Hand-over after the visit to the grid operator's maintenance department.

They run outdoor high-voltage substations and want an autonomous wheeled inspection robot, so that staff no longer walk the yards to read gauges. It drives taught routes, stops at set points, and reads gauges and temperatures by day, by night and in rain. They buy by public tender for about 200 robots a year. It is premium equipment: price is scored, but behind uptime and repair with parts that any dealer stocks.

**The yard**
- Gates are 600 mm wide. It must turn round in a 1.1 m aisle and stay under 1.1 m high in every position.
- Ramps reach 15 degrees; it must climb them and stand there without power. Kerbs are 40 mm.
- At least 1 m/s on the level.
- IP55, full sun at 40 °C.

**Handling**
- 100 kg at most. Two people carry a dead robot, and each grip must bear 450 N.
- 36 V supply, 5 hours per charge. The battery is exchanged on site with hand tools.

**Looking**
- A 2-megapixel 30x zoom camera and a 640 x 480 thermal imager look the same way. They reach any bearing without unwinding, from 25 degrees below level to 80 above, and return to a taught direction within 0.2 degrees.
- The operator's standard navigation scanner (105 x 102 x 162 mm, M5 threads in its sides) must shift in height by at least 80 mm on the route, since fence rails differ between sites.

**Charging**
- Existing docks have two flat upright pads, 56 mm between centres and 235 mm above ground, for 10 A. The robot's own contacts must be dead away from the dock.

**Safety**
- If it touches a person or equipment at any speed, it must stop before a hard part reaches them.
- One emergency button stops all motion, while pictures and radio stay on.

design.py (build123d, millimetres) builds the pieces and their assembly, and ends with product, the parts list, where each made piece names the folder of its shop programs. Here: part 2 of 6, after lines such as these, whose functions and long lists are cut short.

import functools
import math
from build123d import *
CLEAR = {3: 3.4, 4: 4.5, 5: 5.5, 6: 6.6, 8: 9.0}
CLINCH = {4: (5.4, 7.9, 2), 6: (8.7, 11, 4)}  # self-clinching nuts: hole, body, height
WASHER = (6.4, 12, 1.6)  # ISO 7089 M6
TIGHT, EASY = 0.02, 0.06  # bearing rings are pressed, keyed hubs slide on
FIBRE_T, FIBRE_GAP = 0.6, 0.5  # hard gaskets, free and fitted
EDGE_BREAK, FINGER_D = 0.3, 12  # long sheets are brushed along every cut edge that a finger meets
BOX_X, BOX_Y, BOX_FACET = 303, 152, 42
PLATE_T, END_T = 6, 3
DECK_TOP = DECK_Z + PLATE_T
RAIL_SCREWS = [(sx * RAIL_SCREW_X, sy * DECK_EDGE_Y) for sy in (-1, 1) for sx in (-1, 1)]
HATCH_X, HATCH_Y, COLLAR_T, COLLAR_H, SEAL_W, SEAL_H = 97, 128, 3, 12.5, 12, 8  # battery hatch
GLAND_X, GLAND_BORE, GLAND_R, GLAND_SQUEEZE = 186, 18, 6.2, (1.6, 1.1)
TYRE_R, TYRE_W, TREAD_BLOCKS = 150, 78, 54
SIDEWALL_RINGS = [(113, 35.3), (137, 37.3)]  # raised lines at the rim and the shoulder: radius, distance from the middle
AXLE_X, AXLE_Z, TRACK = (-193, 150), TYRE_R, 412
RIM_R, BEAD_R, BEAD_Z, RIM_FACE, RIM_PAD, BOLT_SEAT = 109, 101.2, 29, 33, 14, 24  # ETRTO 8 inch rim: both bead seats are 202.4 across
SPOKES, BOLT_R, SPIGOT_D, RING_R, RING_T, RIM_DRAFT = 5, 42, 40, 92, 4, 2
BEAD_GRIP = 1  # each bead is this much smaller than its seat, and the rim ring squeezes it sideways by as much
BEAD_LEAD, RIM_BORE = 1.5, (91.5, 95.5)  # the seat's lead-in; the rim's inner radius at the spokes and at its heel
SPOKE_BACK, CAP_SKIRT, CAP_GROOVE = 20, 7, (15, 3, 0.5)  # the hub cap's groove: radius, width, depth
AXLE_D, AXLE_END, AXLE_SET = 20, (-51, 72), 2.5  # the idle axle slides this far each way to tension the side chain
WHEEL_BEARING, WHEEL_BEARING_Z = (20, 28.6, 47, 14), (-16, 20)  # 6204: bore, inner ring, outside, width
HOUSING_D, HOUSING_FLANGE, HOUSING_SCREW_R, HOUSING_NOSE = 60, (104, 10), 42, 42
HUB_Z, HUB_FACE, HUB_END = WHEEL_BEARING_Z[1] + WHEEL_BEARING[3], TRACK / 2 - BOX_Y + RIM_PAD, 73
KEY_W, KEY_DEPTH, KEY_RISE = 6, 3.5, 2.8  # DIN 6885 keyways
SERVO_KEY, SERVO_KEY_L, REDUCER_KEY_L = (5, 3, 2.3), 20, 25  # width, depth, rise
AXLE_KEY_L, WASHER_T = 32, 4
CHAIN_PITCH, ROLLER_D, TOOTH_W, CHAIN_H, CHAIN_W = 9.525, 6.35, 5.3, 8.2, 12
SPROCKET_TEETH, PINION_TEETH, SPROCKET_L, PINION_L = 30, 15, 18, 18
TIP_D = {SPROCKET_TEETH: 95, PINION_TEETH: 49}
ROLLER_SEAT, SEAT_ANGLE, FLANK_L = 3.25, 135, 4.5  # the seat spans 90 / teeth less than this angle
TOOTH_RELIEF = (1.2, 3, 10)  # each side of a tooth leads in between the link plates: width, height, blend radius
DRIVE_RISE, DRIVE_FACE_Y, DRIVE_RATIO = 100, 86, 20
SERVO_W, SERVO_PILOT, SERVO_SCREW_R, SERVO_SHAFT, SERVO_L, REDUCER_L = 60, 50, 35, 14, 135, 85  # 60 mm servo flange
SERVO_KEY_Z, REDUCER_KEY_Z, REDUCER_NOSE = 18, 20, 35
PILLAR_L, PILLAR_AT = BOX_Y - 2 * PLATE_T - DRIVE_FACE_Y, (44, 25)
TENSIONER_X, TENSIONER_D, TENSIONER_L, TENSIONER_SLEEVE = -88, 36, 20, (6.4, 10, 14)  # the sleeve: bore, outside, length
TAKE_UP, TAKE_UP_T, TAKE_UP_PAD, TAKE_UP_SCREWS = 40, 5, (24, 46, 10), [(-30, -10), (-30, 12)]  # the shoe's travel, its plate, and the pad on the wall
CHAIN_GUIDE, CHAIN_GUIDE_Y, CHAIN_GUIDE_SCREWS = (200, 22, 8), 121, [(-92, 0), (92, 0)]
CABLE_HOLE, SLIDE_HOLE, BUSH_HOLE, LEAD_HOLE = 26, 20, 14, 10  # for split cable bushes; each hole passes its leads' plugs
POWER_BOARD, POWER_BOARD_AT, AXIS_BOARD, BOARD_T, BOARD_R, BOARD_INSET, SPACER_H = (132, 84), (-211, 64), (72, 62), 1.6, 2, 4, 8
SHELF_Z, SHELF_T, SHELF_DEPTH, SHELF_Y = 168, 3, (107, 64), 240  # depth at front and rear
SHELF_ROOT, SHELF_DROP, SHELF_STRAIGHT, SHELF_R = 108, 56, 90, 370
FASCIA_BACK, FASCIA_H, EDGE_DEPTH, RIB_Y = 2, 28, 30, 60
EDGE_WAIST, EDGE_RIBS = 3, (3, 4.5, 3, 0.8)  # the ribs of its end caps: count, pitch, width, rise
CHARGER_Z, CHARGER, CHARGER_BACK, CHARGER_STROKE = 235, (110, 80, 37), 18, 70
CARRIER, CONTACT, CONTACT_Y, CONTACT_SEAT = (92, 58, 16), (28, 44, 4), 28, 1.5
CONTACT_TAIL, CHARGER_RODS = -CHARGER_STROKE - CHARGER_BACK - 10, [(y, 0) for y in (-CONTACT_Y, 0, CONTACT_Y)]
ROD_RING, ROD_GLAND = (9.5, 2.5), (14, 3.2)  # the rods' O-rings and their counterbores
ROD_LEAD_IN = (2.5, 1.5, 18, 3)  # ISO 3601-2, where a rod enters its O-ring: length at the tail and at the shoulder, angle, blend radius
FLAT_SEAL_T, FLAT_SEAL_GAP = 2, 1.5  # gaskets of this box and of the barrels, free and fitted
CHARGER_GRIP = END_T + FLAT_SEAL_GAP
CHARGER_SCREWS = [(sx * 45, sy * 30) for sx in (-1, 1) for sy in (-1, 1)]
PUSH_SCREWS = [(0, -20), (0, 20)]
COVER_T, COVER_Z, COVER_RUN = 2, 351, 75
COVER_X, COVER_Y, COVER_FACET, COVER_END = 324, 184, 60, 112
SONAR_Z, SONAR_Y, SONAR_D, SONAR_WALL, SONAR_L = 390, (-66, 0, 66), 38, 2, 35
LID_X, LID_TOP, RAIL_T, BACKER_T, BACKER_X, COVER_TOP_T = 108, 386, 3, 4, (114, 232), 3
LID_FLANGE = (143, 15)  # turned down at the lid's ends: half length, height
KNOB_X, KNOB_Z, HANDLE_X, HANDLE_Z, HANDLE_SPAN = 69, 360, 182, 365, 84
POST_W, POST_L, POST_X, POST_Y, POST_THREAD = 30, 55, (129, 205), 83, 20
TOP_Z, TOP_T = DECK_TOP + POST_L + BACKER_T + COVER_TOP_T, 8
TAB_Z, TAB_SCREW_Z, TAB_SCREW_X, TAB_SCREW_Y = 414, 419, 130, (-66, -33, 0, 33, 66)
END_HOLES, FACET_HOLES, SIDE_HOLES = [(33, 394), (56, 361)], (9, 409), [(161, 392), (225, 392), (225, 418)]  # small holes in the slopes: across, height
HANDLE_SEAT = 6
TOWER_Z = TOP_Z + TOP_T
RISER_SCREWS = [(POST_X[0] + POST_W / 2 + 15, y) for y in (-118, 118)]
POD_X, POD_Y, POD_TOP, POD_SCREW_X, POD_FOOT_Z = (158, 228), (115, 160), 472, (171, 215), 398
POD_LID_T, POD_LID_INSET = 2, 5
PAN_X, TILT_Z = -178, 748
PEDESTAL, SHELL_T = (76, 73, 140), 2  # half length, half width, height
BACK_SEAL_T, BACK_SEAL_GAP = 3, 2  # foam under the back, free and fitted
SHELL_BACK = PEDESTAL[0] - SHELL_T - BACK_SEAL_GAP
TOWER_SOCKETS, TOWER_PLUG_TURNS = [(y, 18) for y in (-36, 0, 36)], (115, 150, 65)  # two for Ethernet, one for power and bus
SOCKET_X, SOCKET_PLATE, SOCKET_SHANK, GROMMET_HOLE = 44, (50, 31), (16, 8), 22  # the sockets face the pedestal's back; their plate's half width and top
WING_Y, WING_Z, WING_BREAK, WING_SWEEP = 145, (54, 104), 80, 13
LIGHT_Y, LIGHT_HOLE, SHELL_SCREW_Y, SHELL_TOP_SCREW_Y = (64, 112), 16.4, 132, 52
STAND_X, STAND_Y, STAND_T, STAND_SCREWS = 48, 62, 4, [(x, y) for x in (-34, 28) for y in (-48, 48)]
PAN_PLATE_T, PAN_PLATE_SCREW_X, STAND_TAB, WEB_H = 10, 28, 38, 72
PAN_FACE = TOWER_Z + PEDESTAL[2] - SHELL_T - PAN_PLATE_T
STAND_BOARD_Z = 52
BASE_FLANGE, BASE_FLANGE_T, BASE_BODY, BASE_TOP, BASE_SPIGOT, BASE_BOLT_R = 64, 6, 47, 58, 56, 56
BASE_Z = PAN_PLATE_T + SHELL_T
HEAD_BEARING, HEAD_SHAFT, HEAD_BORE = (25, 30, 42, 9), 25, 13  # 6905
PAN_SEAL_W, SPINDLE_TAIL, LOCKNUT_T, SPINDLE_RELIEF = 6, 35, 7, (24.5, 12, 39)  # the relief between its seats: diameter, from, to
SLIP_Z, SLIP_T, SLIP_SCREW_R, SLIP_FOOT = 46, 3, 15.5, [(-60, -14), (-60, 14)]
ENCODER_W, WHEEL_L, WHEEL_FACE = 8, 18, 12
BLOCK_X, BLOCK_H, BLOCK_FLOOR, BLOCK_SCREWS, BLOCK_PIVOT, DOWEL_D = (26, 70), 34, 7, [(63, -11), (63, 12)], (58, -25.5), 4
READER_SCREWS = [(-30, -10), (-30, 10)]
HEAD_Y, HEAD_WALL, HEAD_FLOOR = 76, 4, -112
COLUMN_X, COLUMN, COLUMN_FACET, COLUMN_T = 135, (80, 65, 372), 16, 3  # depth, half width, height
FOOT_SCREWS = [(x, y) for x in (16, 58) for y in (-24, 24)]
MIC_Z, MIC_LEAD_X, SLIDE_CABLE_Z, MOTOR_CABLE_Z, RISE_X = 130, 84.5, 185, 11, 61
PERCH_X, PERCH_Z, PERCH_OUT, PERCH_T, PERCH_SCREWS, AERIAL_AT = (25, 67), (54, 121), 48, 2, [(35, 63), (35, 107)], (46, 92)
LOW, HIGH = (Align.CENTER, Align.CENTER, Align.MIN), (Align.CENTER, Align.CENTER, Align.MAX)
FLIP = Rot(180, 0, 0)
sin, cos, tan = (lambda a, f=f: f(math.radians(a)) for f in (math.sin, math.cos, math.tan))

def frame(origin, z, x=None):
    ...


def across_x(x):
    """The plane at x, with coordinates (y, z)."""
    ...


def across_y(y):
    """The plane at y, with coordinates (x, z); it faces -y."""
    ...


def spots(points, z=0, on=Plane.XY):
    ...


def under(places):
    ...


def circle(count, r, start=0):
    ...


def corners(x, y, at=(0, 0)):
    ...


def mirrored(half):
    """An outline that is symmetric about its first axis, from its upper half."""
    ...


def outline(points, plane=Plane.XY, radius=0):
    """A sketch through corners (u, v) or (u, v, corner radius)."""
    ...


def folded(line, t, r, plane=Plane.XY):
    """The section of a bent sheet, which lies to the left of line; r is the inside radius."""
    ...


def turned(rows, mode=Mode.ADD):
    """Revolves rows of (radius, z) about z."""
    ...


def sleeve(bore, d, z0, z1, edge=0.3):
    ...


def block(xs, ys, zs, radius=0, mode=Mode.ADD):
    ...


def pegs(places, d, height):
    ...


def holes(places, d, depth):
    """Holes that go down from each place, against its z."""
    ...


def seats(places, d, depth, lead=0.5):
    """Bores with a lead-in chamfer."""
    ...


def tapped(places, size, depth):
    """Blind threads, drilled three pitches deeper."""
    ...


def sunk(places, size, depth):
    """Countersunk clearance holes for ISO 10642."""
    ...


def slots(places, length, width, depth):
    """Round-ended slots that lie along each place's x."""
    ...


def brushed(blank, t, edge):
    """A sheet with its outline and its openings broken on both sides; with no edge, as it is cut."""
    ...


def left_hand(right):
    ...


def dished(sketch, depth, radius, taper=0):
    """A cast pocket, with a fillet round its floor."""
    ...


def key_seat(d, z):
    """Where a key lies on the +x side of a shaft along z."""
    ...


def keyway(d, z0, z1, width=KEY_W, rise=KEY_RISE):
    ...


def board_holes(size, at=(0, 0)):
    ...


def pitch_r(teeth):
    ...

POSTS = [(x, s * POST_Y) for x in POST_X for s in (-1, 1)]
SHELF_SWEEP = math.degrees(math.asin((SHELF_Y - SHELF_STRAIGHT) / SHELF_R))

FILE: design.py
def rib(depth):
    end = depth - FASCIA_BACK - SHELF_T
    with BuildPart() as web:
        extrude(outline([(SHELF_T, -9), (9, -SHELF_T), (end, -SHELF_T), (end, -FASCIA_H), (SHELF_T, 4 - SHELF_DROP)]), SHELF_T)
    return web.part


def make_front_rib():
    return rib(SHELF_DEPTH[0])


def make_rear_rib():
    return rib(SHELF_DEPTH[1])


def along_bow(section):
    """Runs a section (x, z) along the bumper's line; the shelf's edge is x = 0."""
    with BuildPart() as strip:
        extrude(outline(section, across_y(SHELF_STRAIGHT)), 2 * SHELF_STRAIGHT)
        for s in (-1, 1):
            revolve(outline(section, across_y(s * SHELF_STRAIGHT)), Axis((-SHELF_R, s * SHELF_STRAIGHT, 0), (0, 0, s)), SHELF_SWEEP)
    return strip.part


def make_fascia():
    with BuildPart() as fascia:
        add(along_bow(corners(SHELF_T / 2, FASCIA_H / 2, (-FASCIA_BACK - SHELF_T / 2, -SHELF_T - FASCIA_H / 2))))
        holes(spots([(0, -SHELF_T - FASCIA_H / 2)], on=across_x(-FASCIA_BACK)), 7, SHELF_T)
    return fascia.part


def make_safety_edge():
    """A foot, a waist and a round nose, closed at each end by a ribbed cap."""
    top, low, nose, (count, pitch, width, rise) = -SHELF_T, -SHELF_T - FASCIA_H, EDGE_DEPTH - FASCIA_BACK, EDGE_RIBS

    def bulb(out=0):
        return [(3, top - EDGE_WAIST + out), (8, top + 2 + out, 6), (nose + out, top + 2 + out, 14 + out), (nose + out, low - out, 14 + out), (8, low - out, 6), (3, low + EDGE_WAIST - out)]
    with BuildPart() as edge:
        add(along_bow([(-FASCIA_BACK, top), (1, top), (1, top - EDGE_WAIST), *bulb(), (1, low + EDGE_WAIST), (1, low), (-FASCIA_BACK, low)]))
        for s in (-1, 1):
            for k in range(count):
                turn = s * (SHELF_SWEEP - math.degrees((k + 0.5) * pitch / SHELF_R))
                place = Pos(-SHELF_R, s * SHELF_STRAIGHT) * Rot(0, 0, turn) * Pos(SHELF_R, 0) * Plane.XZ.location
                extrude(outline(bulb(rise), Plane(place)), width / 2, both=True)
    return edge.part


# ======================================================================== charging contact; z rearward, y up

def make_charger_box():
    w, h, depth = CHARGER
    with BuildPart() as box:
        extrude(outline(corners(w / 2, h / 2), radius=6), depth)
        extrude(outline(corners(CARRIER[0] / 2 + 1, CARRIER[1] / 2 + 1), Plane.XY.offset(CHARGER_BACK), 7), depth, mode=Mode.SUBTRACT)
        holes(spots(CHARGER_RODS[::2], CHARGER_BACK), 10, CHARGER_BACK)
        holes([Pos(0, 0, CHARGER_BACK)], 11, CHARGER_BACK)
        holes(under(spots(CHARGER_RODS)), *ROD_GLAND)
        tapped(under(spots(CHARGER_SCREWS + PUSH_SCREWS)), 5, 13)
    return box.part


def make_charger_gasket():
    """It also keeps the rods' O-rings in."""
    with BuildPart() as gasket:
        extrude(outline(corners(CHARGER[0] / 2 - 1, CHARGER[1] / 2 - 1), radius=5), FLAT_SEAL_T)
        holes(spots(CHARGER_SCREWS + PUSH_SCREWS, FLAT_SEAL_T), CLEAR[5], FLAT_SEAL_T)
        holes(spots(CHARGER_RODS, FLAT_SEAL_T), 11.5, FLAT_SEAL_T)
    return gasket.part


def make_contact_carrier():
    w, h, t = CARRIER
    with BuildPart() as carrier:
        extrude(outline(corners(w / 2, h / 2), radius=6), t)
        for at in CHARGER_RODS[::2]:  # the seats keep the contacts from turning
            extrude(outline(corners(CONTACT[0] / 2 + 0.2, CONTACT[1] / 2 + 0.2, at), Plane.XY.offset(t), 4.2), -CONTACT_SEAT, mode=Mode.SUBTRACT)
        holes(spots(CHARGER_RODS[::2], t), 8.2, t)
        holes([Pos(0, 0, t)], CLEAR[5], t)
        holes([Pos(0, 0, t)], 9.5, 6)
    return carrier.part


def make_contact():
    w, h, t = CONTACT
    with BuildPart() as contact:
        extrude(outline(corners(w / 2, h / 2), radius=4), t)
        sunk([Pos(0, 0, t)], 4, t)
    return contact.part


def make_contact_rod():
    """Guides the carrier and carries the charging current; it enters its O-ring tail first from outside, or shoulder first from inside the hull."""
    r, end, tail, (lead, short, angle, blend) = 4.95, CARRIER[2] - CONTACT_SEAT, CONTACT_TAIL, ROD_LEAD_IN
    with BuildPart() as rod:
        turned([(0, tail), (r - lead * tan(angle), tail), (r, tail + lead, blend), (r, -short, blend), (r - short * tan(angle), 0), (4, 0), (4, end - 0.5), (3.5, end), (0, end)])
        tapped([Pos(0, 0, end), Pos(0, 0, tail) * FLIP], 4, 9)
    return rod.part


def make_push_rod_case():
    with BuildPart() as case:
        block((-9, 20), (-10, 10), (-112, -55), 4)
        block((-9, 9), (-10, 10), (-55, 0), 4)
        block((-9, 9), (-27, 27), (-4, 0), 4)
        holes(spots(PUSH_SCREWS), CLEAR[5], 4)
        holes([Pos()], 10.1, 100)
    return case.part


def make_push_rod():
    """A fitting cone, screwed into its end, leads it through its O-ring."""
    with BuildPart() as rod:
        sleeve(0, 10, -100, CHARGER_GRIP + CHARGER_BACK)
        holes([Pos(0, 0, CHARGER_GRIP + CHARGER_BACK)], 5, 10)
    return rod.part


# ======================================================================== axles, chains and drives

HOUSING_SLOTS = [p * Rot(0, 0, 90) for p in spots(circle(4, HOUSING_SCREW_R, 45), HOUSING_FLANGE[1])]


def make_bearing_housing():
    """It slides on its slots, over a gasket that stays with the wall."""
    seat, (low, high), (flange, t) = (WHEEL_BEARING[2] - TIGHT) / 2, WHEEL_BEARING_Z, HOUSING_FLANGE
    r, inner = HOUSING_D / 2, low + WHEEL_BEARING[3]
    with BuildPart() as housing:
        turned([(seat + 0.5, low), (r - 1, low), (r, low + 1), (r, FIBRE_GAP), (flange / 2, FIBRE_GAP), (flange / 2, t - 1), (flange / 2 - 1, t), (r, t, 2),
                (r, HOUSING_NOSE - 1), (r - 1, HOUSING_NOSE), (seat + 0.5, HOUSING_NOSE), (seat, HOUSING_NOSE - 1), (seat, high), (seat - 3, high),
                (seat - 3, inner), (seat, inner), (seat, low + 0.5)])
        slots(HOUSING_SLOTS, CLEAR[6] + 2 * AXLE_SET, CLEAR[6], t)
    return housing.part


def make_housing_gasket():
    """Of fibre-filled sheet, which bears the bolts' load."""
    with BuildPart() as gasket:
        Cylinder(HOUSING_FLANGE[0] / 2, FIBRE_T, align=LOW)
        slots([Pos(0, 0, FIBRE_T) * Rot(0, 0, 90)], HOUSING_D + 0.4 + 2 * AXLE_SET, HOUSING_D + 0.4, FIBRE_T)
        holes(spots(circle(4, HOUSING_SCREW_R, 45), FIBRE_T), CLEAR[6], FIBRE_T)
    return gasket.part


def make_axle():
    r, seat, (tail, nose) = (AXLE_D - EASY) / 2, (AXLE_D + TIGHT / 2) / 2, AXLE_END
    low, high = WHEEL_BEARING_Z[0] + WHEEL_BEARING[3], WHEEL_BEARING_Z[1]
    with BuildPart() as axle:
        turned([(0, tail), (r - 1, tail), (r, tail + 1), (r, WHEEL_BEARING_Z[0]), (seat, WHEEL_BEARING_Z[0] + 1), (seat, low), (12.5, low),
                (12.5, high), (seat, high), (seat, HUB_Z - 1), (r, HUB_Z), (r, nose - 1), (r - 1, nose), (0, nose)])
        slots([key_seat(AXLE_D, z) for z in AXLE_END], 2 * AXLE_KEY_L, KEY_W, KEY_DEPTH)
        tapped([Pos(0, 0, nose), Pos(0, 0, tail) * FLIP], 8, 18)
    return axle.part


def make_hub():
    bore, spigot, back = AXLE_D / 2, SPIGOT_D / 2 - 0.03, HUB_FACE - 10
    with BuildPart() as hub:
        turned([(bore + 0.5, HUB_Z), (14, HUB_Z), (15, HUB_Z + 2), (15, 45), (19, 49), (19, back, 3), (50, back), (50, HUB_FACE - 0.5), (49.5, HUB_FACE),
                (spigot, HUB_FACE), (spigot, HUB_END - 1), (spigot - 1, HUB_END), (bore + 0.5, HUB_END), (bore, HUB_END - 0.5), (bore, HUB_Z + 0.5)])
        keyway(AXLE_D, HUB_Z, HUB_END)
        holes(spots(circle(SPOKES, BOLT_R), HUB_FACE), 8, 10)
    return hub.part


def make_end_washer():
    with BuildPart() as washer:
        Cylinder(14, WASHER_T, align=LOW)
        Hole(CLEAR[8] / 2)
    return washer.part


def make_axle_spacer():
    with BuildPart() as spacer:
        sleeve(AXLE_D + 0.2, 32, 0, SPROCKET_L, 0.5)
        keyway(AXLE_D, 0, SPROCKET_L)
    return spacer.part


def tooth_gaps(teeth):
    """ISO 606: a roller seat, and a convex flank tangent to each of its ends; a seat lies on +x."""
    half, flank = (SEAT_ANGLE - 90 / teeth) / 2, 0.12 * ROLLER_D * (teeth + 2)
    with BuildSketch() as gap:
        with BuildLine():
            root = CenterArc((0, 0), ROLLER_SEAT, 180 - half, 2 * half)
            side = JernArc(root @ 0, -(root % 0), flank, math.degrees(FLANK_L / flank))
            mirror(side, Plane.XZ)
            tip = side @ 1
            Line(tip, (tip.X, -tip.Y))
        make_face()
    with BuildSketch() as gaps:
        with PolarLocations(pitch_r(teeth), teeth):
            add(gap.sketch)
    return gaps.sketch


def sprocket_blank(teeth):
    bore, hub, length, step = {SPROCKET_TEETH: (AXLE_D / 2, 17, SPROCKET_L, 3), PINION_TEETH: (SERVO_SHAFT / 2 + 0.01, 14.5, PINION_L, 1)}[teeth]
    rim, (relief, height, blend) = TIP_D[teeth] / 2, TOOTH_RELIEF
    tooth = [(rim - height, 0, blend), (rim, relief), (rim, TOOTH_W - relief), (rim - height, TOOTH_W, blend)]
    with BuildPart() as blank:
        turned([(bore + 0.5, 0), *tooth, (hub, TOOTH_W), (hub, length - step), (hub - step, length), (bore + 0.5, length), (bore, length - 0.5), (bore, 0.5)])
    return blank.part


def make_sprocket():
    with BuildPart() as sprocket:
        add(sprocket_blank(SPROCKET_TEETH))
        extrude(tooth_gaps(SPROCKET_TEETH), TOOTH_W, mode=Mode.SUBTRACT)
        keyway(AXLE_D, 0, SPROCKET_L)
    return sprocket.part


PINION_SCREW = frame((-14.5, 0, 12), (-1, 0, 0))


def make_pinion():
    with BuildPart() as pinion:
        add(sprocket_blank(PINION_TEETH))
        extrude(tooth_gaps(PINION_TEETH), TOOTH_W, mode=Mode.SUBTRACT)
        keyway(SERVO_SHAFT, 0, PINION_L, *SERVO_KEY[::2])
        holes([PINION_SCREW], 5, 12)
    return pinion.part


def chain(span, teeth):
    """From a sprocket at the origin to one at x = span; the link plates are drawn as two bands."""
    (a, b), lean = map(pitch_r, teeth), math.degrees(math.acos((pitch_r(teeth[0]) - pitch_r(teeth[1])) / span))
    first = [p for p in circle(teeth[0], a, 90 if teeth[0] == teeth[1] else 0) if p[0] < a * cos(lean) + CHAIN_PITCH / 2]
    second = [(span + x, y) for x, y in circle(teeth[1], b, 90 if teeth[0] == teeth[1] else 0) if x > b * cos(lean) - CHAIN_PITCH / 2]
    start, end = (Vector(max(wrap, key=lambda p, s=s: (round(s * p[0], 3), p[1]))) for wrap, s in ((first, 1), (second, -1)))
    links, step = round((end - start).length / CHAIN_PITCH), (end - start).normalized() * CHAIN_PITCH
    run = [start + step + (end - start - step * 2) * (k / (links - 2)) for k in range(links - 1)]
    rollers = first + second + [(p.X, s * p.Y) for p in run for s in (-1, 1)]
    with BuildPart() as loop:
        with BuildSketch(Plane.XY.offset((TOOTH_W - CHAIN_W) / 2), Plane.XY.offset(TOOTH_W + 0.25)):
            for out, mode in ((CHAIN_H / 2, Mode.ADD), (-CHAIN_H / 2, Mode.SUBTRACT)):
                p, q = ((a + out) * cos(lean), (a + out) * sin(lean)), (span + (b + out) * cos(lean), (b + out) * sin(lean))
                with BuildLine():
                    ThreePointArc(p, (-a - out, 0), (p[0], -p[1]))
                    Line((p[0], -p[1]), (q[0], -q[1]))
                    ThreePointArc((q[0], -q[1]), (span + b + out, 0), q)
                    Line(q, p)
                make_face(mode=mode)
        extrude(amount=(CHAIN_W - TOOTH_W) / 2 - 0.25)
        pegs(spots(rollers, -0.25), ROLLER_D, TOOTH_W + 0.5)
    return loop.part


def make_side_chain():
    return chain(AXLE_X[1] - AXLE_X[0], (SPROCKET_TEETH, SPROCKET_TEETH))


def make_drive_chain():
    return chain(DRIVE_RISE, (SPROCKET_TEETH, PINION_TEETH))


def make_tensioner():
    """A round shoe on the side chain's upper run; its screw bears on a steel sleeve, not on the plastic."""
    _, d, length = TENSIONER_SLEEVE
    with BuildPart() as shoe:
        sleeve(0, TENSIONER_D, 0, TENSIONER_L, 1)
        holes([Pos(0, 0, TENSIONER_L)], d, TENSIONER_L)
        holes([Pos(0, 0, TENSIONER_L)], WASHER[1] + 1, TENSIONER_L - length)
    return shoe.part


def make_tensioner_plate():
    """Carries the shoe at its origin, y up. Slid right down it takes up 11 mm of chain, and the idle axle 5 more: 1.6 % of wear."""
    (x, low), (_, high) = TAKE_UP_SCREWS
    half, top = TAKE_UP_PAD[0] / 2, high + TAKE_UP
    with BuildPart() as plate:
        extrude(outline([(x - half, low - 9), (half, low - 9), (half, half), (x + half, 2 * half), (x + half, top + 9), (x - half, top + 9)], radius=4), TAKE_UP_T)
        slots([Pos(x, (low + top) / 2, TAKE_UP_T) * Rot(0, 0, 90)], top - low + CLEAR[6], CLEAR[6], TAKE_UP_T)
        holes([Pos(0, 0, TAKE_UP_T)], 6, TAKE_UP_T)
    return plate.part


def make_tensioner_pad():
    """Welded inside the wall, so that no screw of the tensioner passes the hull."""
    (width, height, t), ((x, low), (_, high)) = TAKE_UP_PAD, TAKE_UP_SCREWS
    with BuildPart() as pad:
        extrude(outline(corners(width / 2, height / 2, (x, (low + high) / 2)), radius=4), t)
        holes(spots(TAKE_UP_SCREWS, t), 6, t)
    return pad.part


def make_chain_guide():
    """A wear strip on the floor, on which the side chain's lower run slides when it is slack; the screws lie between the chain's plates."""
    length, width, t = CHAIN_GUIDE
    with BuildPart() as guide:
        extrude(outline(corners(length / 2, width / 2), radius=4), t)
        sunk(spots(CHAIN_GUIDE_SCREWS, t), 4, t)
    return guide.part


def make_motor_plate():
    """x is up; the slots take up the drive chain."""
    with BuildPart() as plate:
        extrude(outline(corners(PILLAR_AT[1] + 14, PILLAR_AT[0] + 10), radius=8), PLATE_T)
        holes([Pos(0, 0, PLATE_T)], SERVO_PILOT + 0.3, PLATE_T)
        holes(spots(circle(4, SERVO_SCREW_R, 45), PLATE_T), CLEAR[5], PLATE_T)
        slots(spots(corners(*PILLAR_AT[::-1]), PLATE_T), 13, CLEAR[6], PLATE_T)
    return plate.part


def make_motor_pillar():
    with BuildPart() as pillar:
        sleeve(0, 16, 0, PILLAR_L, 0.5)
        tapped([Pos(0, 0, PILLAR_L), FLIP], 6, 14)
    return pillar.part


def make_reducer():
    half = SERVO_W / 2
    with BuildPart() as case:
        pegs([Pos(0, 0, -REDUCER_L)], SERVO_W - 1, REDUCER_L)
        block((-half, half), (-half, half), (-12, 0), 5)
        block((-half, half), (-half, half), (-REDUCER_L, 22 - REDUCER_L), 5)
        pegs([Pos()], SERVO_PILOT, 3)
        holes([Pos(0, 0, 3)], 17.1, 48)
        holes([Pos(0, 0, -45)], 26.1, 35.1)
        holes([Pos(0, 0, -REDUCER_L) * FLIP], 20, 5)
        holes([Pos(0, 0, -REDUCER_L) * FLIP], SERVO_PILOT + 0.05, 4)
        holes(spots(circle(4, SERVO_SCREW_R, 45)) + under(spots(circle(4, SERVO_SCREW_R, 45), -REDUCER_L)), 5, 12)
    return case.part


def make_reducer_input():
    with BuildPart() as collar:
        sleeve(0, 26, 5 - REDUCER_L, 39.5 - REDUCER_L)
        holes([Pos(0, 0, 5 - REDUCER_L) * FLIP], SERVO_SHAFT, 27)
        keyway(SERVO_SHAFT, 5 - REDUCER_L, 32 - REDUCER_L, *SERVO_KEY[::2])
    return collar.part


def make_reducer_output():
    with BuildPart() as shaft:
        sleeve(0, 17, -45, 5)
        sleeve(0, SERVO_SHAFT, 0, REDUCER_NOSE, 0.5)
        slots([key_seat(SERVO_SHAFT, REDUCER_KEY_Z)], REDUCER_KEY_L, *SERVO_KEY[:2])
    return shaft.part


def make_servo():
    half = SERVO_W / 2
    with BuildPart() as motor:
        block((-half, half), (-half, half), (-7, 0), 5)
        waist = mirrored([(half, 17), (19, 19), (17, half), (-17, half), (-19, 19), (-half, 17)])
        extrude(outline(waist), 22 - SERVO_L)  # windings and brake
        pegs([Pos(0, 0, -SERVO_L)], 52, 22)  # encoder
        block((half, half + 12), (-11, 11), (-105, -78), 3)  # power and brake socket
        block((20, half + 8), (-8, 8), (-132, -116), 3)  # encoder socket
        pegs([Pos()], SERVO_PILOT, 3)
        holes([Pos(0, 0, 3)], SERVO_SHAFT + 0.1, 100)
        holes(spots(circle(4, SERVO_SCREW_R, 45)), CLEAR[5], 7)
    return motor.part


def make_servo_rotor():
    with BuildPart() as rotor:
        sleeve(0, SERVO_SHAFT, -97, 30)
        slots([key_seat(SERVO_SHAFT, SERVO_KEY_Z)], SERVO_KEY_L, *SERVO_KEY[:2])
    return rotor.part


# ======================================================================== wheels; z outboard from the tyre's middle

def make_tyre():
    half, step, bore, bead = TYRE_W / 2, 360 / TREAD_BLOCKS, BEAD_R - BEAD_GRIP / 2, BEAD_Z + BEAD_GRIP
    side = [(TYRE_R, 13), (TYRE_R - 4, 13), (TYRE_R - 4, 16), (TYRE_R - 0.5, 16), (TYRE_R - 5, half - 3, 9), (124, half + 0.5, 40), (RIM_R + 0.5, BEAD_Z + 5), (RIM_R + 0.5, bead)]
    with BuildPart() as tyre:
        turned([*side, (bore, bead), (bore, -bead), *[(p[0], -p[1], *p[2:]) for p in side[::-1]]])
        for r, z in mirrored(SIDEWALL_RINGS):
            turned(corners(0.75, 0.75, (r, z)))
        chevron = [(-1.5, 0), (5.5, 14), (8.5, 14), (1.5, 0), (8.5, -14), (5.5, -14)]
        shoulder = [(0, 15), (3, 15), (6.5, half + 2), (2, half + 2)]
        for k in range(TREAD_BLOCKS):
            with BuildSketch(Plane(Rot(0, 0, k * step) * across_x(TYRE_R - 4).location)):
                add(outline(chevron))
            with BuildSketch(Plane(Rot(0, 0, (k + 0.6) * step) * across_x(TYRE_R - 7.5).location)):
                add(outline(shoulder))
                add(outline([(u, -v) for u, v in shoulder]))
        extrude(amount=11, mode=Mode.SUBTRACT)
    return tyre.part


def rim_casting(stock=0):
    """Five pairs of spokes; a pair lies on +x. Everything that is cast has draft; the pad and the bead seats are machined out of their stock."""
    pad, draft = RIM_PAD - stock, RIM_DRAFT + 1
    cast = [(BEAD_R + stock / 2, -BEAD_Z), (BEAD_R + stock / 2 + 2 * BEAD_Z * tan(RIM_DRAFT), BEAD_Z)]
    seat = cast if stock else [(BEAD_R - BEAD_LEAD, -BEAD_Z), (BEAD_R, BEAD_LEAD - BEAD_Z), (BEAD_R, BEAD_Z)]
    with BuildPart() as rim:
        turned([(0, pad), (56 - (SPOKE_BACK - pad) / 1.5, pad), (56, SPOKE_BACK), (RIM_BORE[0], SPOKE_BACK), (RIM_BORE[1], -BEAD_Z), *seat, (RIM_R, BEAD_Z),
                (RIM_R - 0.3, RIM_FACE + 1, 2), (102, RIM_FACE + 1), (99, RIM_FACE - 2), (52, RIM_FACE, 200), (26, RIM_FACE - 1), (0, RIM_FACE - 1)])
        with Locations((0, 0, -BEAD_Z)), PolarLocations(RING_R, SPOKES):
            Cone(5.5, 7, BEAD_Z + SPOKE_BACK + 1, align=LOW)
        for k in range(SPOKES):
            top, between = Plane(Rot(0, 0, 360 * k / SPOKES) * Pos(0, 0, RIM_FACE + 2)), Plane(Rot(0, 0, 360 * (k + 0.5) / SPOKES) * Pos(0, 0, RIM_FACE + 2))
            with BuildSketch(between) as window:
                with BuildLine():
                    Polyline((87, 28), (36, 0), (87, -28))
                    ThreePointArc((87, -28), (math.hypot(87, 28), 0), (87, 28))
                make_face()
                fillet(window.vertices().sort_by(Axis.X)[0], 8)
                fillet(window.vertices().group_by(Axis.X)[-1], 3)
            extrude(amount=SPOKE_BACK - RIM_FACE - 2, taper=draft, mode=Mode.SUBTRACT)
            extrude(outline(mirrored([(57, 9.5), (82, 11)]), top, 3), SPOKE_BACK - RIM_FACE - 2, taper=draft, mode=Mode.SUBTRACT)
            add(dished(outline(mirrored([(32, 10, 9.5), (97, 13, 3)]), top), -8, 1.5, draft), mode=Mode.SUBTRACT)
            with BuildSketch(top.offset(-4), mode=Mode.PRIVATE) as recess, Locations((BOLT_R, 0)):
                Circle(9)
            add(dished(recess.sketch, BOLT_SEAT - RIM_FACE + 2, 1.5, draft), mode=Mode.SUBTRACT)
    return rim.part


def make_rim():
    with BuildPart() as rim:
        add(rim_casting())
        Hole(SPIGOT_D / 2)
        holes(spots(circle(SPOKES, BOLT_R), BOLT_SEAT), CLEAR[8], BOLT_SEAT)
        holes(spots(circle(SPOKES, 36, 180 / SPOKES), RIM_FACE), 4.5, RIM_FACE)
        tapped(under(spots(circle(SPOKES, RING_R), -BEAD_Z)), 5, 12)
    return rim.part


def make_rim_ring():
    with BuildPart() as ring:
        Cylinder(RIM_R, RING_T, align=LOW)
        Hole(RING_R - 8)
        holes(spots(circle(SPOKES, RING_R), RING_T), CLEAR[5], RING_T)
    return ring.part


def make_hub_cap():
    plug, (r, width, depth) = SPIGOT_D / 2 + 0.04, CAP_GROOVE
    with BuildPart() as cap:
        turned([(17, -CAP_SKIRT), (plug - 0.5, -CAP_SKIRT), (plug, 1 - CAP_SKIRT), (plug, 0), (26, 0), (26, 2), (24.5, 3.5), (0, 3.5), (0, 0), (17, 0)])
        turned(corners(width / 2, depth, (r, 3.5)), Mode.SUBTRACT)
    return cap.part


# ======================================================================== covers, drawn for the rear end (+x); z as in the robot

def slope(x, z, side, out=0):
    """A place on the inner face of a side slope, or out from it."""
    return frame((x, side * (COVER_Y + COVER_Z - z), z), (0, side, 1), (1, 0, 0)) * Pos(0, 0, out)


def sonar_places():
    """Where each sonar's axis meets the inner face; z looks out, y up."""
    run = SONAR_Z - COVER_Z
    middle = (COVER_FACET - run * (2 - math.sqrt(2))) / 2
    facets = [frame((COVER_X - run - middle, s * (COVER_Y - run - middle), SONAR_Z), (1, s, 0), (-s, 1, 0)) for s in (-1, 1)]
    return [facets[0], *[frame((COVER_X - run, y, SONAR_Z), (1, 0, 0), (0, 1, 0)) for y in SONAR_Y], facets[1]]


def handle_feet(side, out=0):
    return [slope(HANDLE_X + s * HANDLE_SPAN / 2, HANDLE_Z, side, out) for s in (-1, 1)]


def end_slope(y, z, out=0):
    return frame((COVER_X + COVER_Z - z, y, z), (1, 0, 1)) * Pos(0, 0, out)


def tab_screws(out=0):
    return [*[end_slope(y, TAB_SCREW_Z, out) for y in TAB_SCREW_Y], *[slope(TAB_SCREW_X, TAB_SCREW_Z, s, out) for s in (-1, 1)]]

def small_holes():
    facets = [p * Rot(-45, 0, 0) * Pos(s * FACET_HOLES[0], (FACET_HOLES[1] - SONAR_Z) / sin(45), COVER_T) for p in sonar_places()[::4] for s in (-1, 1)]
    return [*facets, *[end_slope(s * y, z, COVER_T) for y, z in END_HOLES for s in (-1, 1)], *[slope(x, z, s, COVER_T) for x, z in SIDE_HOLES for s in (-1, 1)]]


def is_ridge(edge):
    return abs(edge.tangent_at().Z) > 0.1 and edge.center().X > COVER_END + 1


def skirt():
    bore = SONAR_D / 2 - SONAR_WALL
    with BuildPart() as form:
        block((COVER_END, COVER_X + 1), (-COVER_Y - 1, COVER_Y + 1), (COVER_Z, COVER_Z + COVER_RUN))
        for place in (slope(0, COVER_Z, -1), slope(0, COVER_Z, 1), *[p * Rot(-45, 0, 0) for p in sonar_places()[::2]]):
            split(bisect_by=Plane(place), keep=Keep.BOTTOM)
        fillet([e for e in form.edges() if is_ridge(e)], COVER_T)
    with BuildPart() as cover:
        add(Solid.thicken(Shell([f for f in form.faces() if 0.1 < f.normal_at().Z < 0.9]), COVER_T))
        with BuildSketch(*[Plane(p * Rot(-45, 0, 0) * Pos(0, -COVER_T / 2)) for p in sonar_places()]):
            Ellipse(bore + 0.3, bore / cos(45) + COVER_T / 2 + 0.3)
        extrude(amount=COVER_T + 1, both=True, mode=Mode.SUBTRACT)
        holes(handle_feet(-1, COVER_T) + handle_feet(1, COVER_T), CLEAR[5], COVER_T)
        holes(tab_screws(COVER_T) + small_holes(), CLEAR[3], COVER_T)
    return cover.part


def brushed_skirt(blank, edge):
    """Its openings and the rims of its five slopes are broken on both sides; with no edge, it is as cut."""
    if not edge:
        return blank
    with BuildPart() as cover:
        add(blank)
        slopes = [f for f in cover.faces() if f.inner_wires()]
        chamfer([e for f in slopes for w in f.inner_wires() if w.length > math.pi * FINGER_D for e in w.edges()], edge)
        for face in slopes:
            for rim in [e for e in face.outer_wire().edges() if not is_ridge(e)]:
                extrude(outline(circle(4, edge), Plane(rim.center(), x_dir=face.normal_at(), z_dir=rim.tangent_at())), rim.length / 2 - edge, both=True, mode=Mode.SUBTRACT)
    return cover.part


def make_front_skirt(edge=EDGE_BREAK):
    return brushed_skirt(skirt(), edge)


def pod_holes(out, depth):
    """For the aerial box's screws and lead."""
    holes([slope(x, POD_FOOT_Z, -1, out) for x in POD_SCREW_X], 4.8, depth)
    holes([slope(sum(POD_X) / 2, POD_FOOT_Z, -1, out)], BUSH_HOLE, depth)


def make_rear_skirt(edge=EDGE_BREAK):
    with BuildPart() as cover:
        add(skirt())
        pod_holes(COVER_T, COVER_T)
    return brushed_skirt(cover.part, edge)


AERIAL_LEADS = [(COLUMN_X + AERIAL_AT[0], s * AERIAL_AT[1]) for s in (-1, 1)]


def make_cover_top():
    """Its tab lies under the skirt's end slope."""
    x, y, drop, low = COVER_X + COVER_Z - TOP_Z, COVER_Y + COVER_Z - TOP_Z, TOP_Z - TAB_Z, TOP_Z - COVER_TOP_T
    with BuildPart() as top:
        extrude(folded([(x + drop, TAB_Z), (x, TOP_Z), (COVER_END, TOP_Z)], COVER_TOP_T, COVER_TOP_T, across_y(y - 20)), 2 * (y - 20))
        block((COVER_END, x - 20), (-y, y), (low, TOP_Z))
        block((COVER_END + 26, 228), (-58, 58), (low, TOP_Z), 8, Mode.SUBTRACT)
        holes(spots(POSTS, TOP_Z), CLEAR[8], COVER_TOP_T)
        holes(spots(AERIAL_LEADS, TOP_Z), LEAD_HOLE + 1, COVER_TOP_T)
        holes(tab_screws()[:-2], 3, COVER_TOP_T)
    return top.part


def make_sonar_tube():
    with BuildPart() as tube:
        with BuildSketch(Plane.XY.offset(-SONAR_L)):
            Circle(SONAR_D / 2)
            Circle(SONAR_D / 2 - SONAR_WALL, mode=Mode.SUBTRACT)
        extrude(amount=SONAR_L + SONAR_D)
        split(bisect_by=Plane(Rot(-45, 0, 0)), keep=Keep.BOTTOM)
    return tube.part


def make_sonar():
    r = SONAR_D / 2 - SONAR_WALL - 0.1
    with BuildPart() as sonar:
        turned([(0, -6), (6, -6), (6, 0), (r - 1, 0), (r, 1), (r, 17), (12, 17), (11, 15.5), (0, 15.5)])
    return sonar.part


def make_post():
    """A length of 30 x 30 slotted profile, its core tapped at both ends."""
    half = POST_W / 2
    with BuildPart() as post:
        with BuildSketch():
            RectangleRounded(POST_W, POST_W, 2)
            Circle(3.4, mode=Mode.SUBTRACT)
            with PolarLocations(0, 4):
                Polygon(*mirrored([(6, 3.6), (10.5, 8.2), (half - 2.2, 8.2), (half - 2.2, 4.1), (half, 4.1)])[::-1], align=None, mode=Mode.SUBTRACT)
        extrude(amount=POST_L)
        holes([Pos(0, 0, POST_L), FLIP], 8, POST_THREAD)
    return post.part


def make_riser():
    x, high = POST_X[0] + POST_W / 2, POST_L - 1
    wide, sloping = BOX_Y - 2, COVER_Y + COVER_Z - DECK_TOP - 2 * BACKER_T
    with BuildPart() as riser:
        extrude(folded([(x, high), (x, 0), (x + 23, 0)], COVER_T, COVER_T, across_y(wide)), 2 * wide)
        for s in (-1, 1):
            extrude(outline([(s * wide, sloping - wide), (s * wide, high), (s * (sloping - high), high)], across_x(x)), COVER_T, mode=Mode.SUBTRACT)
        holes(spots(RISER_SCREWS, COVER_T), CLEAR[4], COVER_T)
    return riser.part


def top_plate(end):
    with BuildPart() as plate:
        extrude(outline(mirrored([(end, 106, 3), (240, 106, 4), (254, 92, 4)])), TOP_T)
        sunk(spots(POSTS, TOP_T), 8, TOP_T)
    return plate.part


def make_front_plate():
    """The pedestal's floor."""
    end = -PAN_X - SHELL_BACK
    with BuildPart() as plate:
        add(top_plate(end))
        holes([Pos(GLAND_X, 0, TOP_T)], GROMMET_HOLE, TOP_T)
        holes([Pos(-PAN_X, 0) * Rot(0, 0, 180) * p for p in spots(STAND_SCREWS, TOP_T)], 6, TOP_T)
        tapped(under(spots([(y, TOP_T + z) for y, z in SHELL_LOW_SCREWS], on=across_x(end))), 4, 10)
    return plate.part


def make_rear_plate():
    with BuildPart() as plate:
        add(top_plate(COVER_END))
        holes([Pos(COLUMN_X + RISE_X, 0, TOP_T)], CABLE_HOLE, TOP_T)
        holes(spots([*AERIAL_LEADS, (COLUMN_X + MIC_LEAD_X, 0)], TOP_T), LEAD_HOLE, TOP_T)
        holes([Pos(COLUMN_X, 0) * p for p in spots(FOOT_SCREWS, TOP_T)], CLEAR[6], TOP_T)
    return plate.part


def make_lid(edge=EDGE_BREAK):
    """A flange at each end keeps it flat against the hatch seal."""
    inner, (reach, drop) = LID_TOP - COVER_T, LID_FLANGE
    half = [(COVER_Y, COVER_Z), (COVER_Y + COVER_Z - inner, inner)]
    with BuildPart() as lid:
        extrude(folded([*[(-y, z) for y, z in half], *half[::-1]], COVER_T, COVER_T, across_x(-LID_X)), 2 * LID_X)
        block((-LID_X, LID_X), (-reach, reach), (inner, LID_TOP), mode=Mode.SUBTRACT)
        extrude(folded([(LID_X, LID_TOP - drop), (LID_X, LID_TOP), (-LID_X, LID_TOP), (-LID_X, LID_TOP - drop)], COVER_T, COVER_T, across_y(reach)), 2 * reach)
        with BuildSketch(Plane.XY.offset(inner)):  # bend reliefs
            with GridLocations(2 * LID_X, 2 * reach + COVER_T, 2, 2):
                SlotCenterToCenter(5 * COVER_T, COVER_T)
        extrude(amount=COVER_T, mode=Mode.SUBTRACT)
        holes([slope(x, KNOB_Z, s, COVER_T) for x in (-KNOB_X, KNOB_X) for s in (-1, 1)], 7.5, COVER_T)
    return brushed(lid.part, COVER_T, edge)


def make_lid_rail():
    top, half = DECK_TOP + RAIL_T, KNOB_X + 20
    with BuildPart() as rail:
        extrude(folded([(COVER_Y - 2, COVER_Z + 2), (COVER_Y + COVER_Z - top, top), (HATCH_Y + COLLAR_T + 4, top)], RAIL_T, 4, across_x(-half)), 2 * half)
        holes(spots(RAIL_SCREWS[2:], top), CLEAR[5], RAIL_T)
        holes([slope(x, KNOB_Z, 1) for x in (-KNOB_X, KNOB_X)], CLINCH[6][0], RAIL_T)
    return rail.part


def make_knob():
    with BuildPart() as knob:
        with BuildSketch(Plane.XY.offset(9)) as star:
            Circle(19.5)
            with PolarLocations(29, 5, 18):
                Circle(14, mode=Mode.SUBTRACT)
            fillet(star.vertices(), 3.5)
        extrude(amount=11)
        chamfer(knob.edges().group_by(Axis.Z)[-1], 1.5)
        turned([(0, -10), (3, -10), (3, 0), (7.5, 0), (9, 9), (0, 9)])
    return knob.part


def make_handle():
    half = HANDLE_SPAN / 2
    with BuildPart() as handle:
        with BuildLine(Plane.XZ):
            FilletPolyline((-half, 0), (-half, 22), (half, 22), (half, 0), radius=17)
        with BuildSketch(Plane.XY.shift_origin((-half, 0, 0))):
            SlotOverall(17, 11, rotation=90)
        sweep()
        holes(spots([(-half, 0), (half, 0)], HANDLE_SEAT), CLEAR[5], HANDLE_SEAT)
        holes(under(spots([(-half, 0), (half, 0)], HANDLE_SEAT)), 9.5, 20)
    return handle.part


def make_right_backer():
    """Lies under the skirt, and takes a handle's load to the posts."""
    low, top = HANDLE_Z - 7, TOP_Z - COVER_TOP_T
    line = [(COVER_Y + COVER_Z - low, low), (COVER_Y + COVER_Z - top, top), (POST_Y - POST_W / 2, top)]
    with BuildPart() as backer:
        extrude(folded(line, BACKER_T, 5, across_x(BACKER_X[0])), BACKER_X[1] - BACKER_X[0])
        holes(handle_feet(1), CLEAR[5], BACKER_T)
        holes(tab_screws()[-1:], 3, BACKER_T)
        holes(spots(POSTS[1::2], top), CLEAR[8], BACKER_T)
        holes(spots(AERIAL_LEADS[1:], top), LEAD_HOLE + 1, BACKER_T)
    return backer.part


def make_left_backer():
    with BuildPart() as backer:
        add(left_hand(make_right_backer()))
        pod_holes(0, BACKER_T)
    return backer.part


POD_AERIAL = Pos(sum(POD_X) / 2 - 8, -sum(POD_Y) / 2, POD_TOP)
POD_LID_SCREWS = corners((POD_X[1] - POD_X[0]) / 2 - POD_LID_INSET, (POD_Y[1] - POD_Y[0]) / 2 - POD_LID_INSET, (sum(POD_X) / 2, -sum(POD_Y) / 2))


def make_aerial_box():
    foot, wall, top = Plane(slope(sum(POD_X) / 2, POD_FOOT_Z, -1, COVER_T)), 2.5, POD_TOP - POD_LID_T
    with BuildPart() as room:
        block((POD_X[0] + wall, POD_X[1] - wall), (wall - POD_Y[1], -wall - POD_Y[0]), (COVER_Z, top))
        holes(spots(POD_LID_SCREWS, top), 2 * POD_LID_INSET - 2, top - COVER_Z)  # bosses for the lid's screws
        split(bisect_by=foot.offset(wall))
    with BuildPart() as box:
        block(POD_X, (-POD_Y[1], -POD_Y[0]), (COVER_Z, top), 2)
        split(bisect_by=foot)
        add(room.solids().sort_by(SortBy.VOLUME)[-1], mode=Mode.SUBTRACT)
        feet = [slope(x, POD_FOOT_Z, -1, COVER_T) for x in POD_SCREW_X]
        pegs(feet, 10, 14)
        holes(under(feet), 3.3, 12)
        holes([foot.location * FLIP], BUSH_HOLE + 1, wall + 1)
        holes(spots(POD_LID_SCREWS, top), 2.3, 10)
    return box.part


def make_box_lid():
    with BuildPart() as lid:
        block(POD_X, (-POD_Y[1], -POD_Y[0]), (0, POD_LID_T), 2)
        holes(spots(POD_LID_SCREWS, POD_LID_T), CLEAR[3], POD_LID_T)
        holes([Pos(0, 0, POD_LID_T - POD_TOP) * POD_AERIAL], CLEAR[6], POD_LID_T)
    return lid.part


def make_aerial(height):
    with BuildPart() as aerial:
        turned([(0, -10), (3, -10), (3, 0), (10, 0), (10, 5), (4, 18), (4, 28), (1.5, 30), (1.5, 0.45 * height), (2.6, 0.46 * height), (2.6, 0.66 * height),
                (1.3, 0.67 * height), (1.3, height - 9), (2.5, height - 8), (2.5, height), (0, height)])
    return aerial.part


# ======================================================================== pedestal; origin on the pan axis, on the front top plate

LIGHT_Z, WING_LEAN = sum(WING_Z) / 2, math.degrees(math.atan(WING_SWEEP / (WING_Y - WING_BREAK)))
LIGHTS = [frame((-PEDESTAL[0] + max(y - WING_BREAK, 0) * tan(WING_LEAN), s * y, LIGHT_Z), (-1, s * tan(WING_LEAN) * (y > WING_BREAK), 0), (0, 0, 1)) for y in LIGHT_Y for s in (-1, 1)]
SHELL_SCREWS = [(-SHELL_SCREW_Y, LIGHT_Z), (SHELL_SCREW_Y, LIGHT_Z)]
PLATE_EDGE_Z = PAN_FACE - TOWER_Z + PAN_PLATE_T / 2
SHELL_TOP_SCREWS = [(-SHELL_TOP_SCREW_Y, PLATE_EDGE_Z), (SHELL_TOP_SCREW_Y, PLATE_EDGE_Z)]
SHELL_LOW_SCREWS = [(y, -TOP_T / 2) for y, _ in SHELL_TOP_SCREWS]
BACK_PLATE_SCREWS = SHELL_SCREWS + SHELL_TOP_SCREWS + SHELL_LOW_SCREWS


def pedestal_line(foot=0, top=PEDESTAL[2] - SHELL_T):
    """The robot's right side in outline, from the foot up."""
    y, (low, high) = PEDESTAL[1], WING_Z
    return [(y, foot), (y, low), (WING_Y, low), (WING_Y, high), (y, high), (y, top)]


def pedestal_cross(plane, *ends):
    half = [(*p, r) for p, r in zip(pedestal_line(*ends), (0, SHELL_T, 2 * SHELL_T, 2 * SHELL_T, SHELL_T, 0))]
    return outline([*half, *[(-y, z, r) for y, z, r in half[::-1]]], plane)


def make_pedestal_front():
    """The wings sweep back."""
    x, tip = -PEDESTAL[0], WING_Y - SHELL_T * sin(WING_LEAN)
    line = [(x + (tip - WING_BREAK) * tan(WING_LEAN), tip), (x, WING_BREAK)]
    with BuildPart() as front:
        extrude(folded(mirrored(line), SHELL_T, SHELL_T), PEDESTAL[2])
        extrude(pedestal_cross(across_x(x)), 2 * WING_SWEEP, mode=Mode.INTERSECT)
        holes(LIGHTS, LIGHT_HOLE, SHELL_T)
    return front.part


def pedestal_side(line):
    """A stretch of the right side, cut back to meet the swept wing."""
    x, tip = SHELL_T - PEDESTAL[0], WING_Y - 2 * SHELL_T
    knee, swept = WING_BREAK - SHELL_T * tan(WING_LEAN / 2) - 0.3, x + WING_SWEEP + 0.1
    with BuildPart() as cheek:
        extrude(folded(line, SHELL_T, SHELL_T, across_x(x)), SHELL_BACK - x)
        extrude(outline([(x, knee), (swept - (WING_Y - tip) * tan(WING_LEAN), tip), (swept, tip), (swept, WING_Y), (x, WING_Y)]), PEDESTAL[2], mode=Mode.SUBTRACT)
    return cheek.part


WING_SEAM = (WING_Y - 14, WING_Z[0])  # under the wing


def make_right_cheek():
    return pedestal_side([WING_SEAM, *pedestal_line()[2:]])


def make_right_apron():
    return pedestal_side([*pedestal_line()[:2], WING_SEAM])


def make_left_cheek():
    return left_hand(make_right_cheek())


def make_left_apron():
    return left_hand(make_right_apron())


def make_wing_lug():
    """Welded into the rear of a wing; the back is screwed to it."""
    with BuildPart() as lug:
        extrude(outline(corners(WING_Y - SHELL_T - SHELL_SCREW_Y, (WING_Z[1] - WING_Z[0]) / 2 - SHELL_T), radius=3), STAND_T)
        Hole(2)
    return lug.part


def pedestal_back(t):
    """Laps over the edges of the shell, the top and the front plate; lies flat."""
    with BuildPart() as back:
        extrude(pedestal_cross(Plane.XY, -TOP_T, PEDESTAL[2]), t)
        holes(spots(BACK_PLATE_SCREWS, t), CLEAR[4], t)
    return back.part


def make_pedestal_back():
    return pedestal_back(SHELL_T)


def make_back_seal():
    return pedestal_back(BACK_SEAL_T)


def make_pedestal_top():
    with BuildPart() as top:
        extrude(outline(mirrored([(SHELL_BACK, PEDESTAL[1]), (-PEDESTAL[0], PEDESTAL[1], 2)])), SHELL_T)
        Hole(BASE_SPIGOT / 2 + 0.5)
        holes(spots(circle(4, BASE_BOLT_R), SHELL_T), CLEAR[6], SHELL_T)
    return top.part


def make_light():
    with BuildPart() as light:
        turned([(0, -14), (8, -14), (8, 0), (11, 0), (11, 1), (9.5, 2.5), (6.5, 2.5), (6.5, 1.5), (7.2, 1.5), (7.2, 0.5), (0, 0.5)])
    return light.part


def make_light_lens():
    with BuildPart() as lens:
        turned([(0, 0.5), (7.2, 0.5), (7.2, 1.5), (6.5, 1.5), (6.5, 3, 1.2), (0, 3.5)])
    return lens.part


STAND_BOARD = frame((0, STAND_Y, STAND_BOARD_Z), (0, -1, 0), (1, 0, 0))
PAN_PLATE_SCREWS = [frame((x, s * STAND_Y, PAN_PLATE_T / 2), (0, s, 0)) for s in (-1, 1) for x in (-PAN_PLATE_SCREW_X, PAN_PLATE_SCREW_X)]


def make_stand():
    """The pan plate rests on the shoulders of its legs, between their tabs."""
    y, top = STAND_Y + STAND_T, PEDESTAL[2] - SHELL_T
    with BuildPart() as stand:
        extrude(folded([(-y, top), (-y, 0), (y, 0), (y, top)], STAND_T, 5, across_x(-STAND_X)), 2 * STAND_X)
        for s in (-1, 1):
            block((s * STAND_TAB, s * STAND_X), (-y, y), (top - PAN_PLATE_T, top), mode=Mode.SUBTRACT)
        holes(spots(STAND_SCREWS, STAND_T), CLEAR[6], STAND_T)
        holes([Pos(-GLAND_X - PAN_X, 0, STAND_T)], GROMMET_HOLE + 10, STAND_T)
        holes([Pos(0, 0, PAN_FACE - TOWER_Z) * p * Pos(0, 0, STAND_T) for p in PAN_PLATE_SCREWS], CLEAR[5], STAND_T)
        holes([STAND_BOARD * p for p in spots(board_holes(AXIS_BOARD))], 3, STAND_T)
    return stand.part


def make_stand_web():
    """Welded between the stand's legs, against sway; lies flat."""
    half = [(STAND_Y - 6, STAND_T), (STAND_Y, STAND_T + 6), (STAND_Y, WEB_H)]
    with BuildPart() as web:
        extrude(outline([*half, *[(-y, z) for y, z in half[::-1]]]), STAND_T)
    return web.part


def make_socket_plate():
    """Welded on the stand's floor; each socket's lead drops in through a slit. Lies flat."""
    half, top = SOCKET_PLATE
    with BuildPart() as plate:
        extrude(outline([(-half, STAND_T), (half, STAND_T), (half, top, 4), (-half, top, 4)]), STAND_T)
        holes(spots(TOWER_SOCKETS, STAND_T), SOCKET_SHANK[0] + 0.3, STAND_T)
        for y, z in TOWER_SOCKETS:
            block((y - 3, y + 3), (z, top), (0, STAND_T), mode=Mode.SUBTRACT)
    return plate.part


def make_pan_plate():
    ear, notch, waist = STAND_Y + STAND_T, STAND_TAB + 0.5, STAND_Y - 0.1
    with BuildPart() as plate:
        extrude(outline(mirrored([(SHELL_BACK, ear, 2), (notch, ear), (notch, waist), (-notch, waist), (-notch, ear), (SHELL_T - PEDESTAL[0], ear, 4)])), PAN_PLATE_T)
        seats([Pos(0, 0, PAN_PLATE_T)], BASE_SPIGOT, PAN_PLATE_T)
        holes(spots(circle(4, BASE_BOLT_R), PAN_PLATE_T), 6, PAN_PLATE_T)
        holes([FLIP * p for p in spots(BLOCK_SCREWS)], 5, PAN_PLATE_T)
        holes([FLIP * Pos(BLOCK_PIVOT)], DOWEL_D, PAN_PLATE_T)
        holes(spots(SLIP_FOOT, PAN_PLATE_T), 4, PAN_PLATE_T)
        holes(spots(READER_SCREWS, PAN_PLATE_T), 3, PAN_PLATE_T)
        tapped(PAN_PLATE_SCREWS, 5, 10)
        tapped(spots([(y, PAN_PLATE_T / 2) for y, _ in SHELL_TOP_SCREWS], on=across_x(SHELL_BACK)), 4, 10)
    return plate.part


# ======================================================================== pan axis; z up from the pan plate's underside

PAN_BEARING_Z = (0, BASE_TOP - PAN_SEAL_W - 1 - HEAD_BEARING[3])
NECK_TOP = TILT_Z + HEAD_FLOOR - PAN_FACE
STACK = ENCODER_W + WHEEL_L


def pan_base_casting(stock=0):
    low, deck = BASE_Z - stock, BASE_Z + BASE_FLANGE_T
    with BuildPart() as base:
        extrude(outline(corners(BASE_FLANGE, BASE_FLANGE), Plane.XY.offset(low), 8), deck - low)
        extrude(outline(corners(BASE_BODY, BASE_BODY), Plane.XY.offset(deck), 8), BASE_TOP - deck)
        fillet(base.edges().group_by(Axis.Z)[-1], 2.5)
        fillet(base.faces().filter_by(Axis.Z).sort_by(Axis.Z)[1].inner_wires()[0].edges(), 1.5)
        pegs([Pos(0, 0, -stock)], BASE_SPIGOT + 2, BASE_Z)
        with BuildSketch(Plane.XY.offset(low), mode=Mode.PRIVATE) as room:
            RectangleRounded(2 * BASE_BODY - 10, 2 * BASE_BODY - 10, 5)
            Circle(BASE_SPIGOT / 2 + 1, mode=Mode.SUBTRACT)
        add(dished(room.sketch, BASE_TOP - 7 - low, 2), mode=Mode.SUBTRACT)
        for k in range(4):
            for y in (-14, 18):
                extrude(outline([(BASE_BODY, deck), (BASE_FLANGE - 3, deck), (BASE_BODY, deck + 24)], Plane(Rot(0, 0, 90 * k) * across_y(y).location)), 4)
        Hole(HEAD_BEARING[2] / 2 - 2.5)
    return base.part


def make_pan_base():
    seat, spigot = HEAD_BEARING[2] - TIGHT, BASE_SPIGOT / 2 - 0.02
    with BuildPart() as base:
        add(pan_base_casting())
        turned([(spigot, 0), (spigot + 2, 0), (spigot + 2, BASE_Z), (spigot, BASE_Z)], Mode.SUBTRACT)
        seats([Pos(0, 0, BASE_TOP)], seat, BASE_TOP - PAN_BEARING_Z[1])
        seats([FLIP], seat, HEAD_BEARING[3])
        holes(spots(circle(4, BASE_BOLT_R), BASE_Z + BASE_FLANGE_T), CLEAR[6], BASE_FLANGE_T)
    return base.part
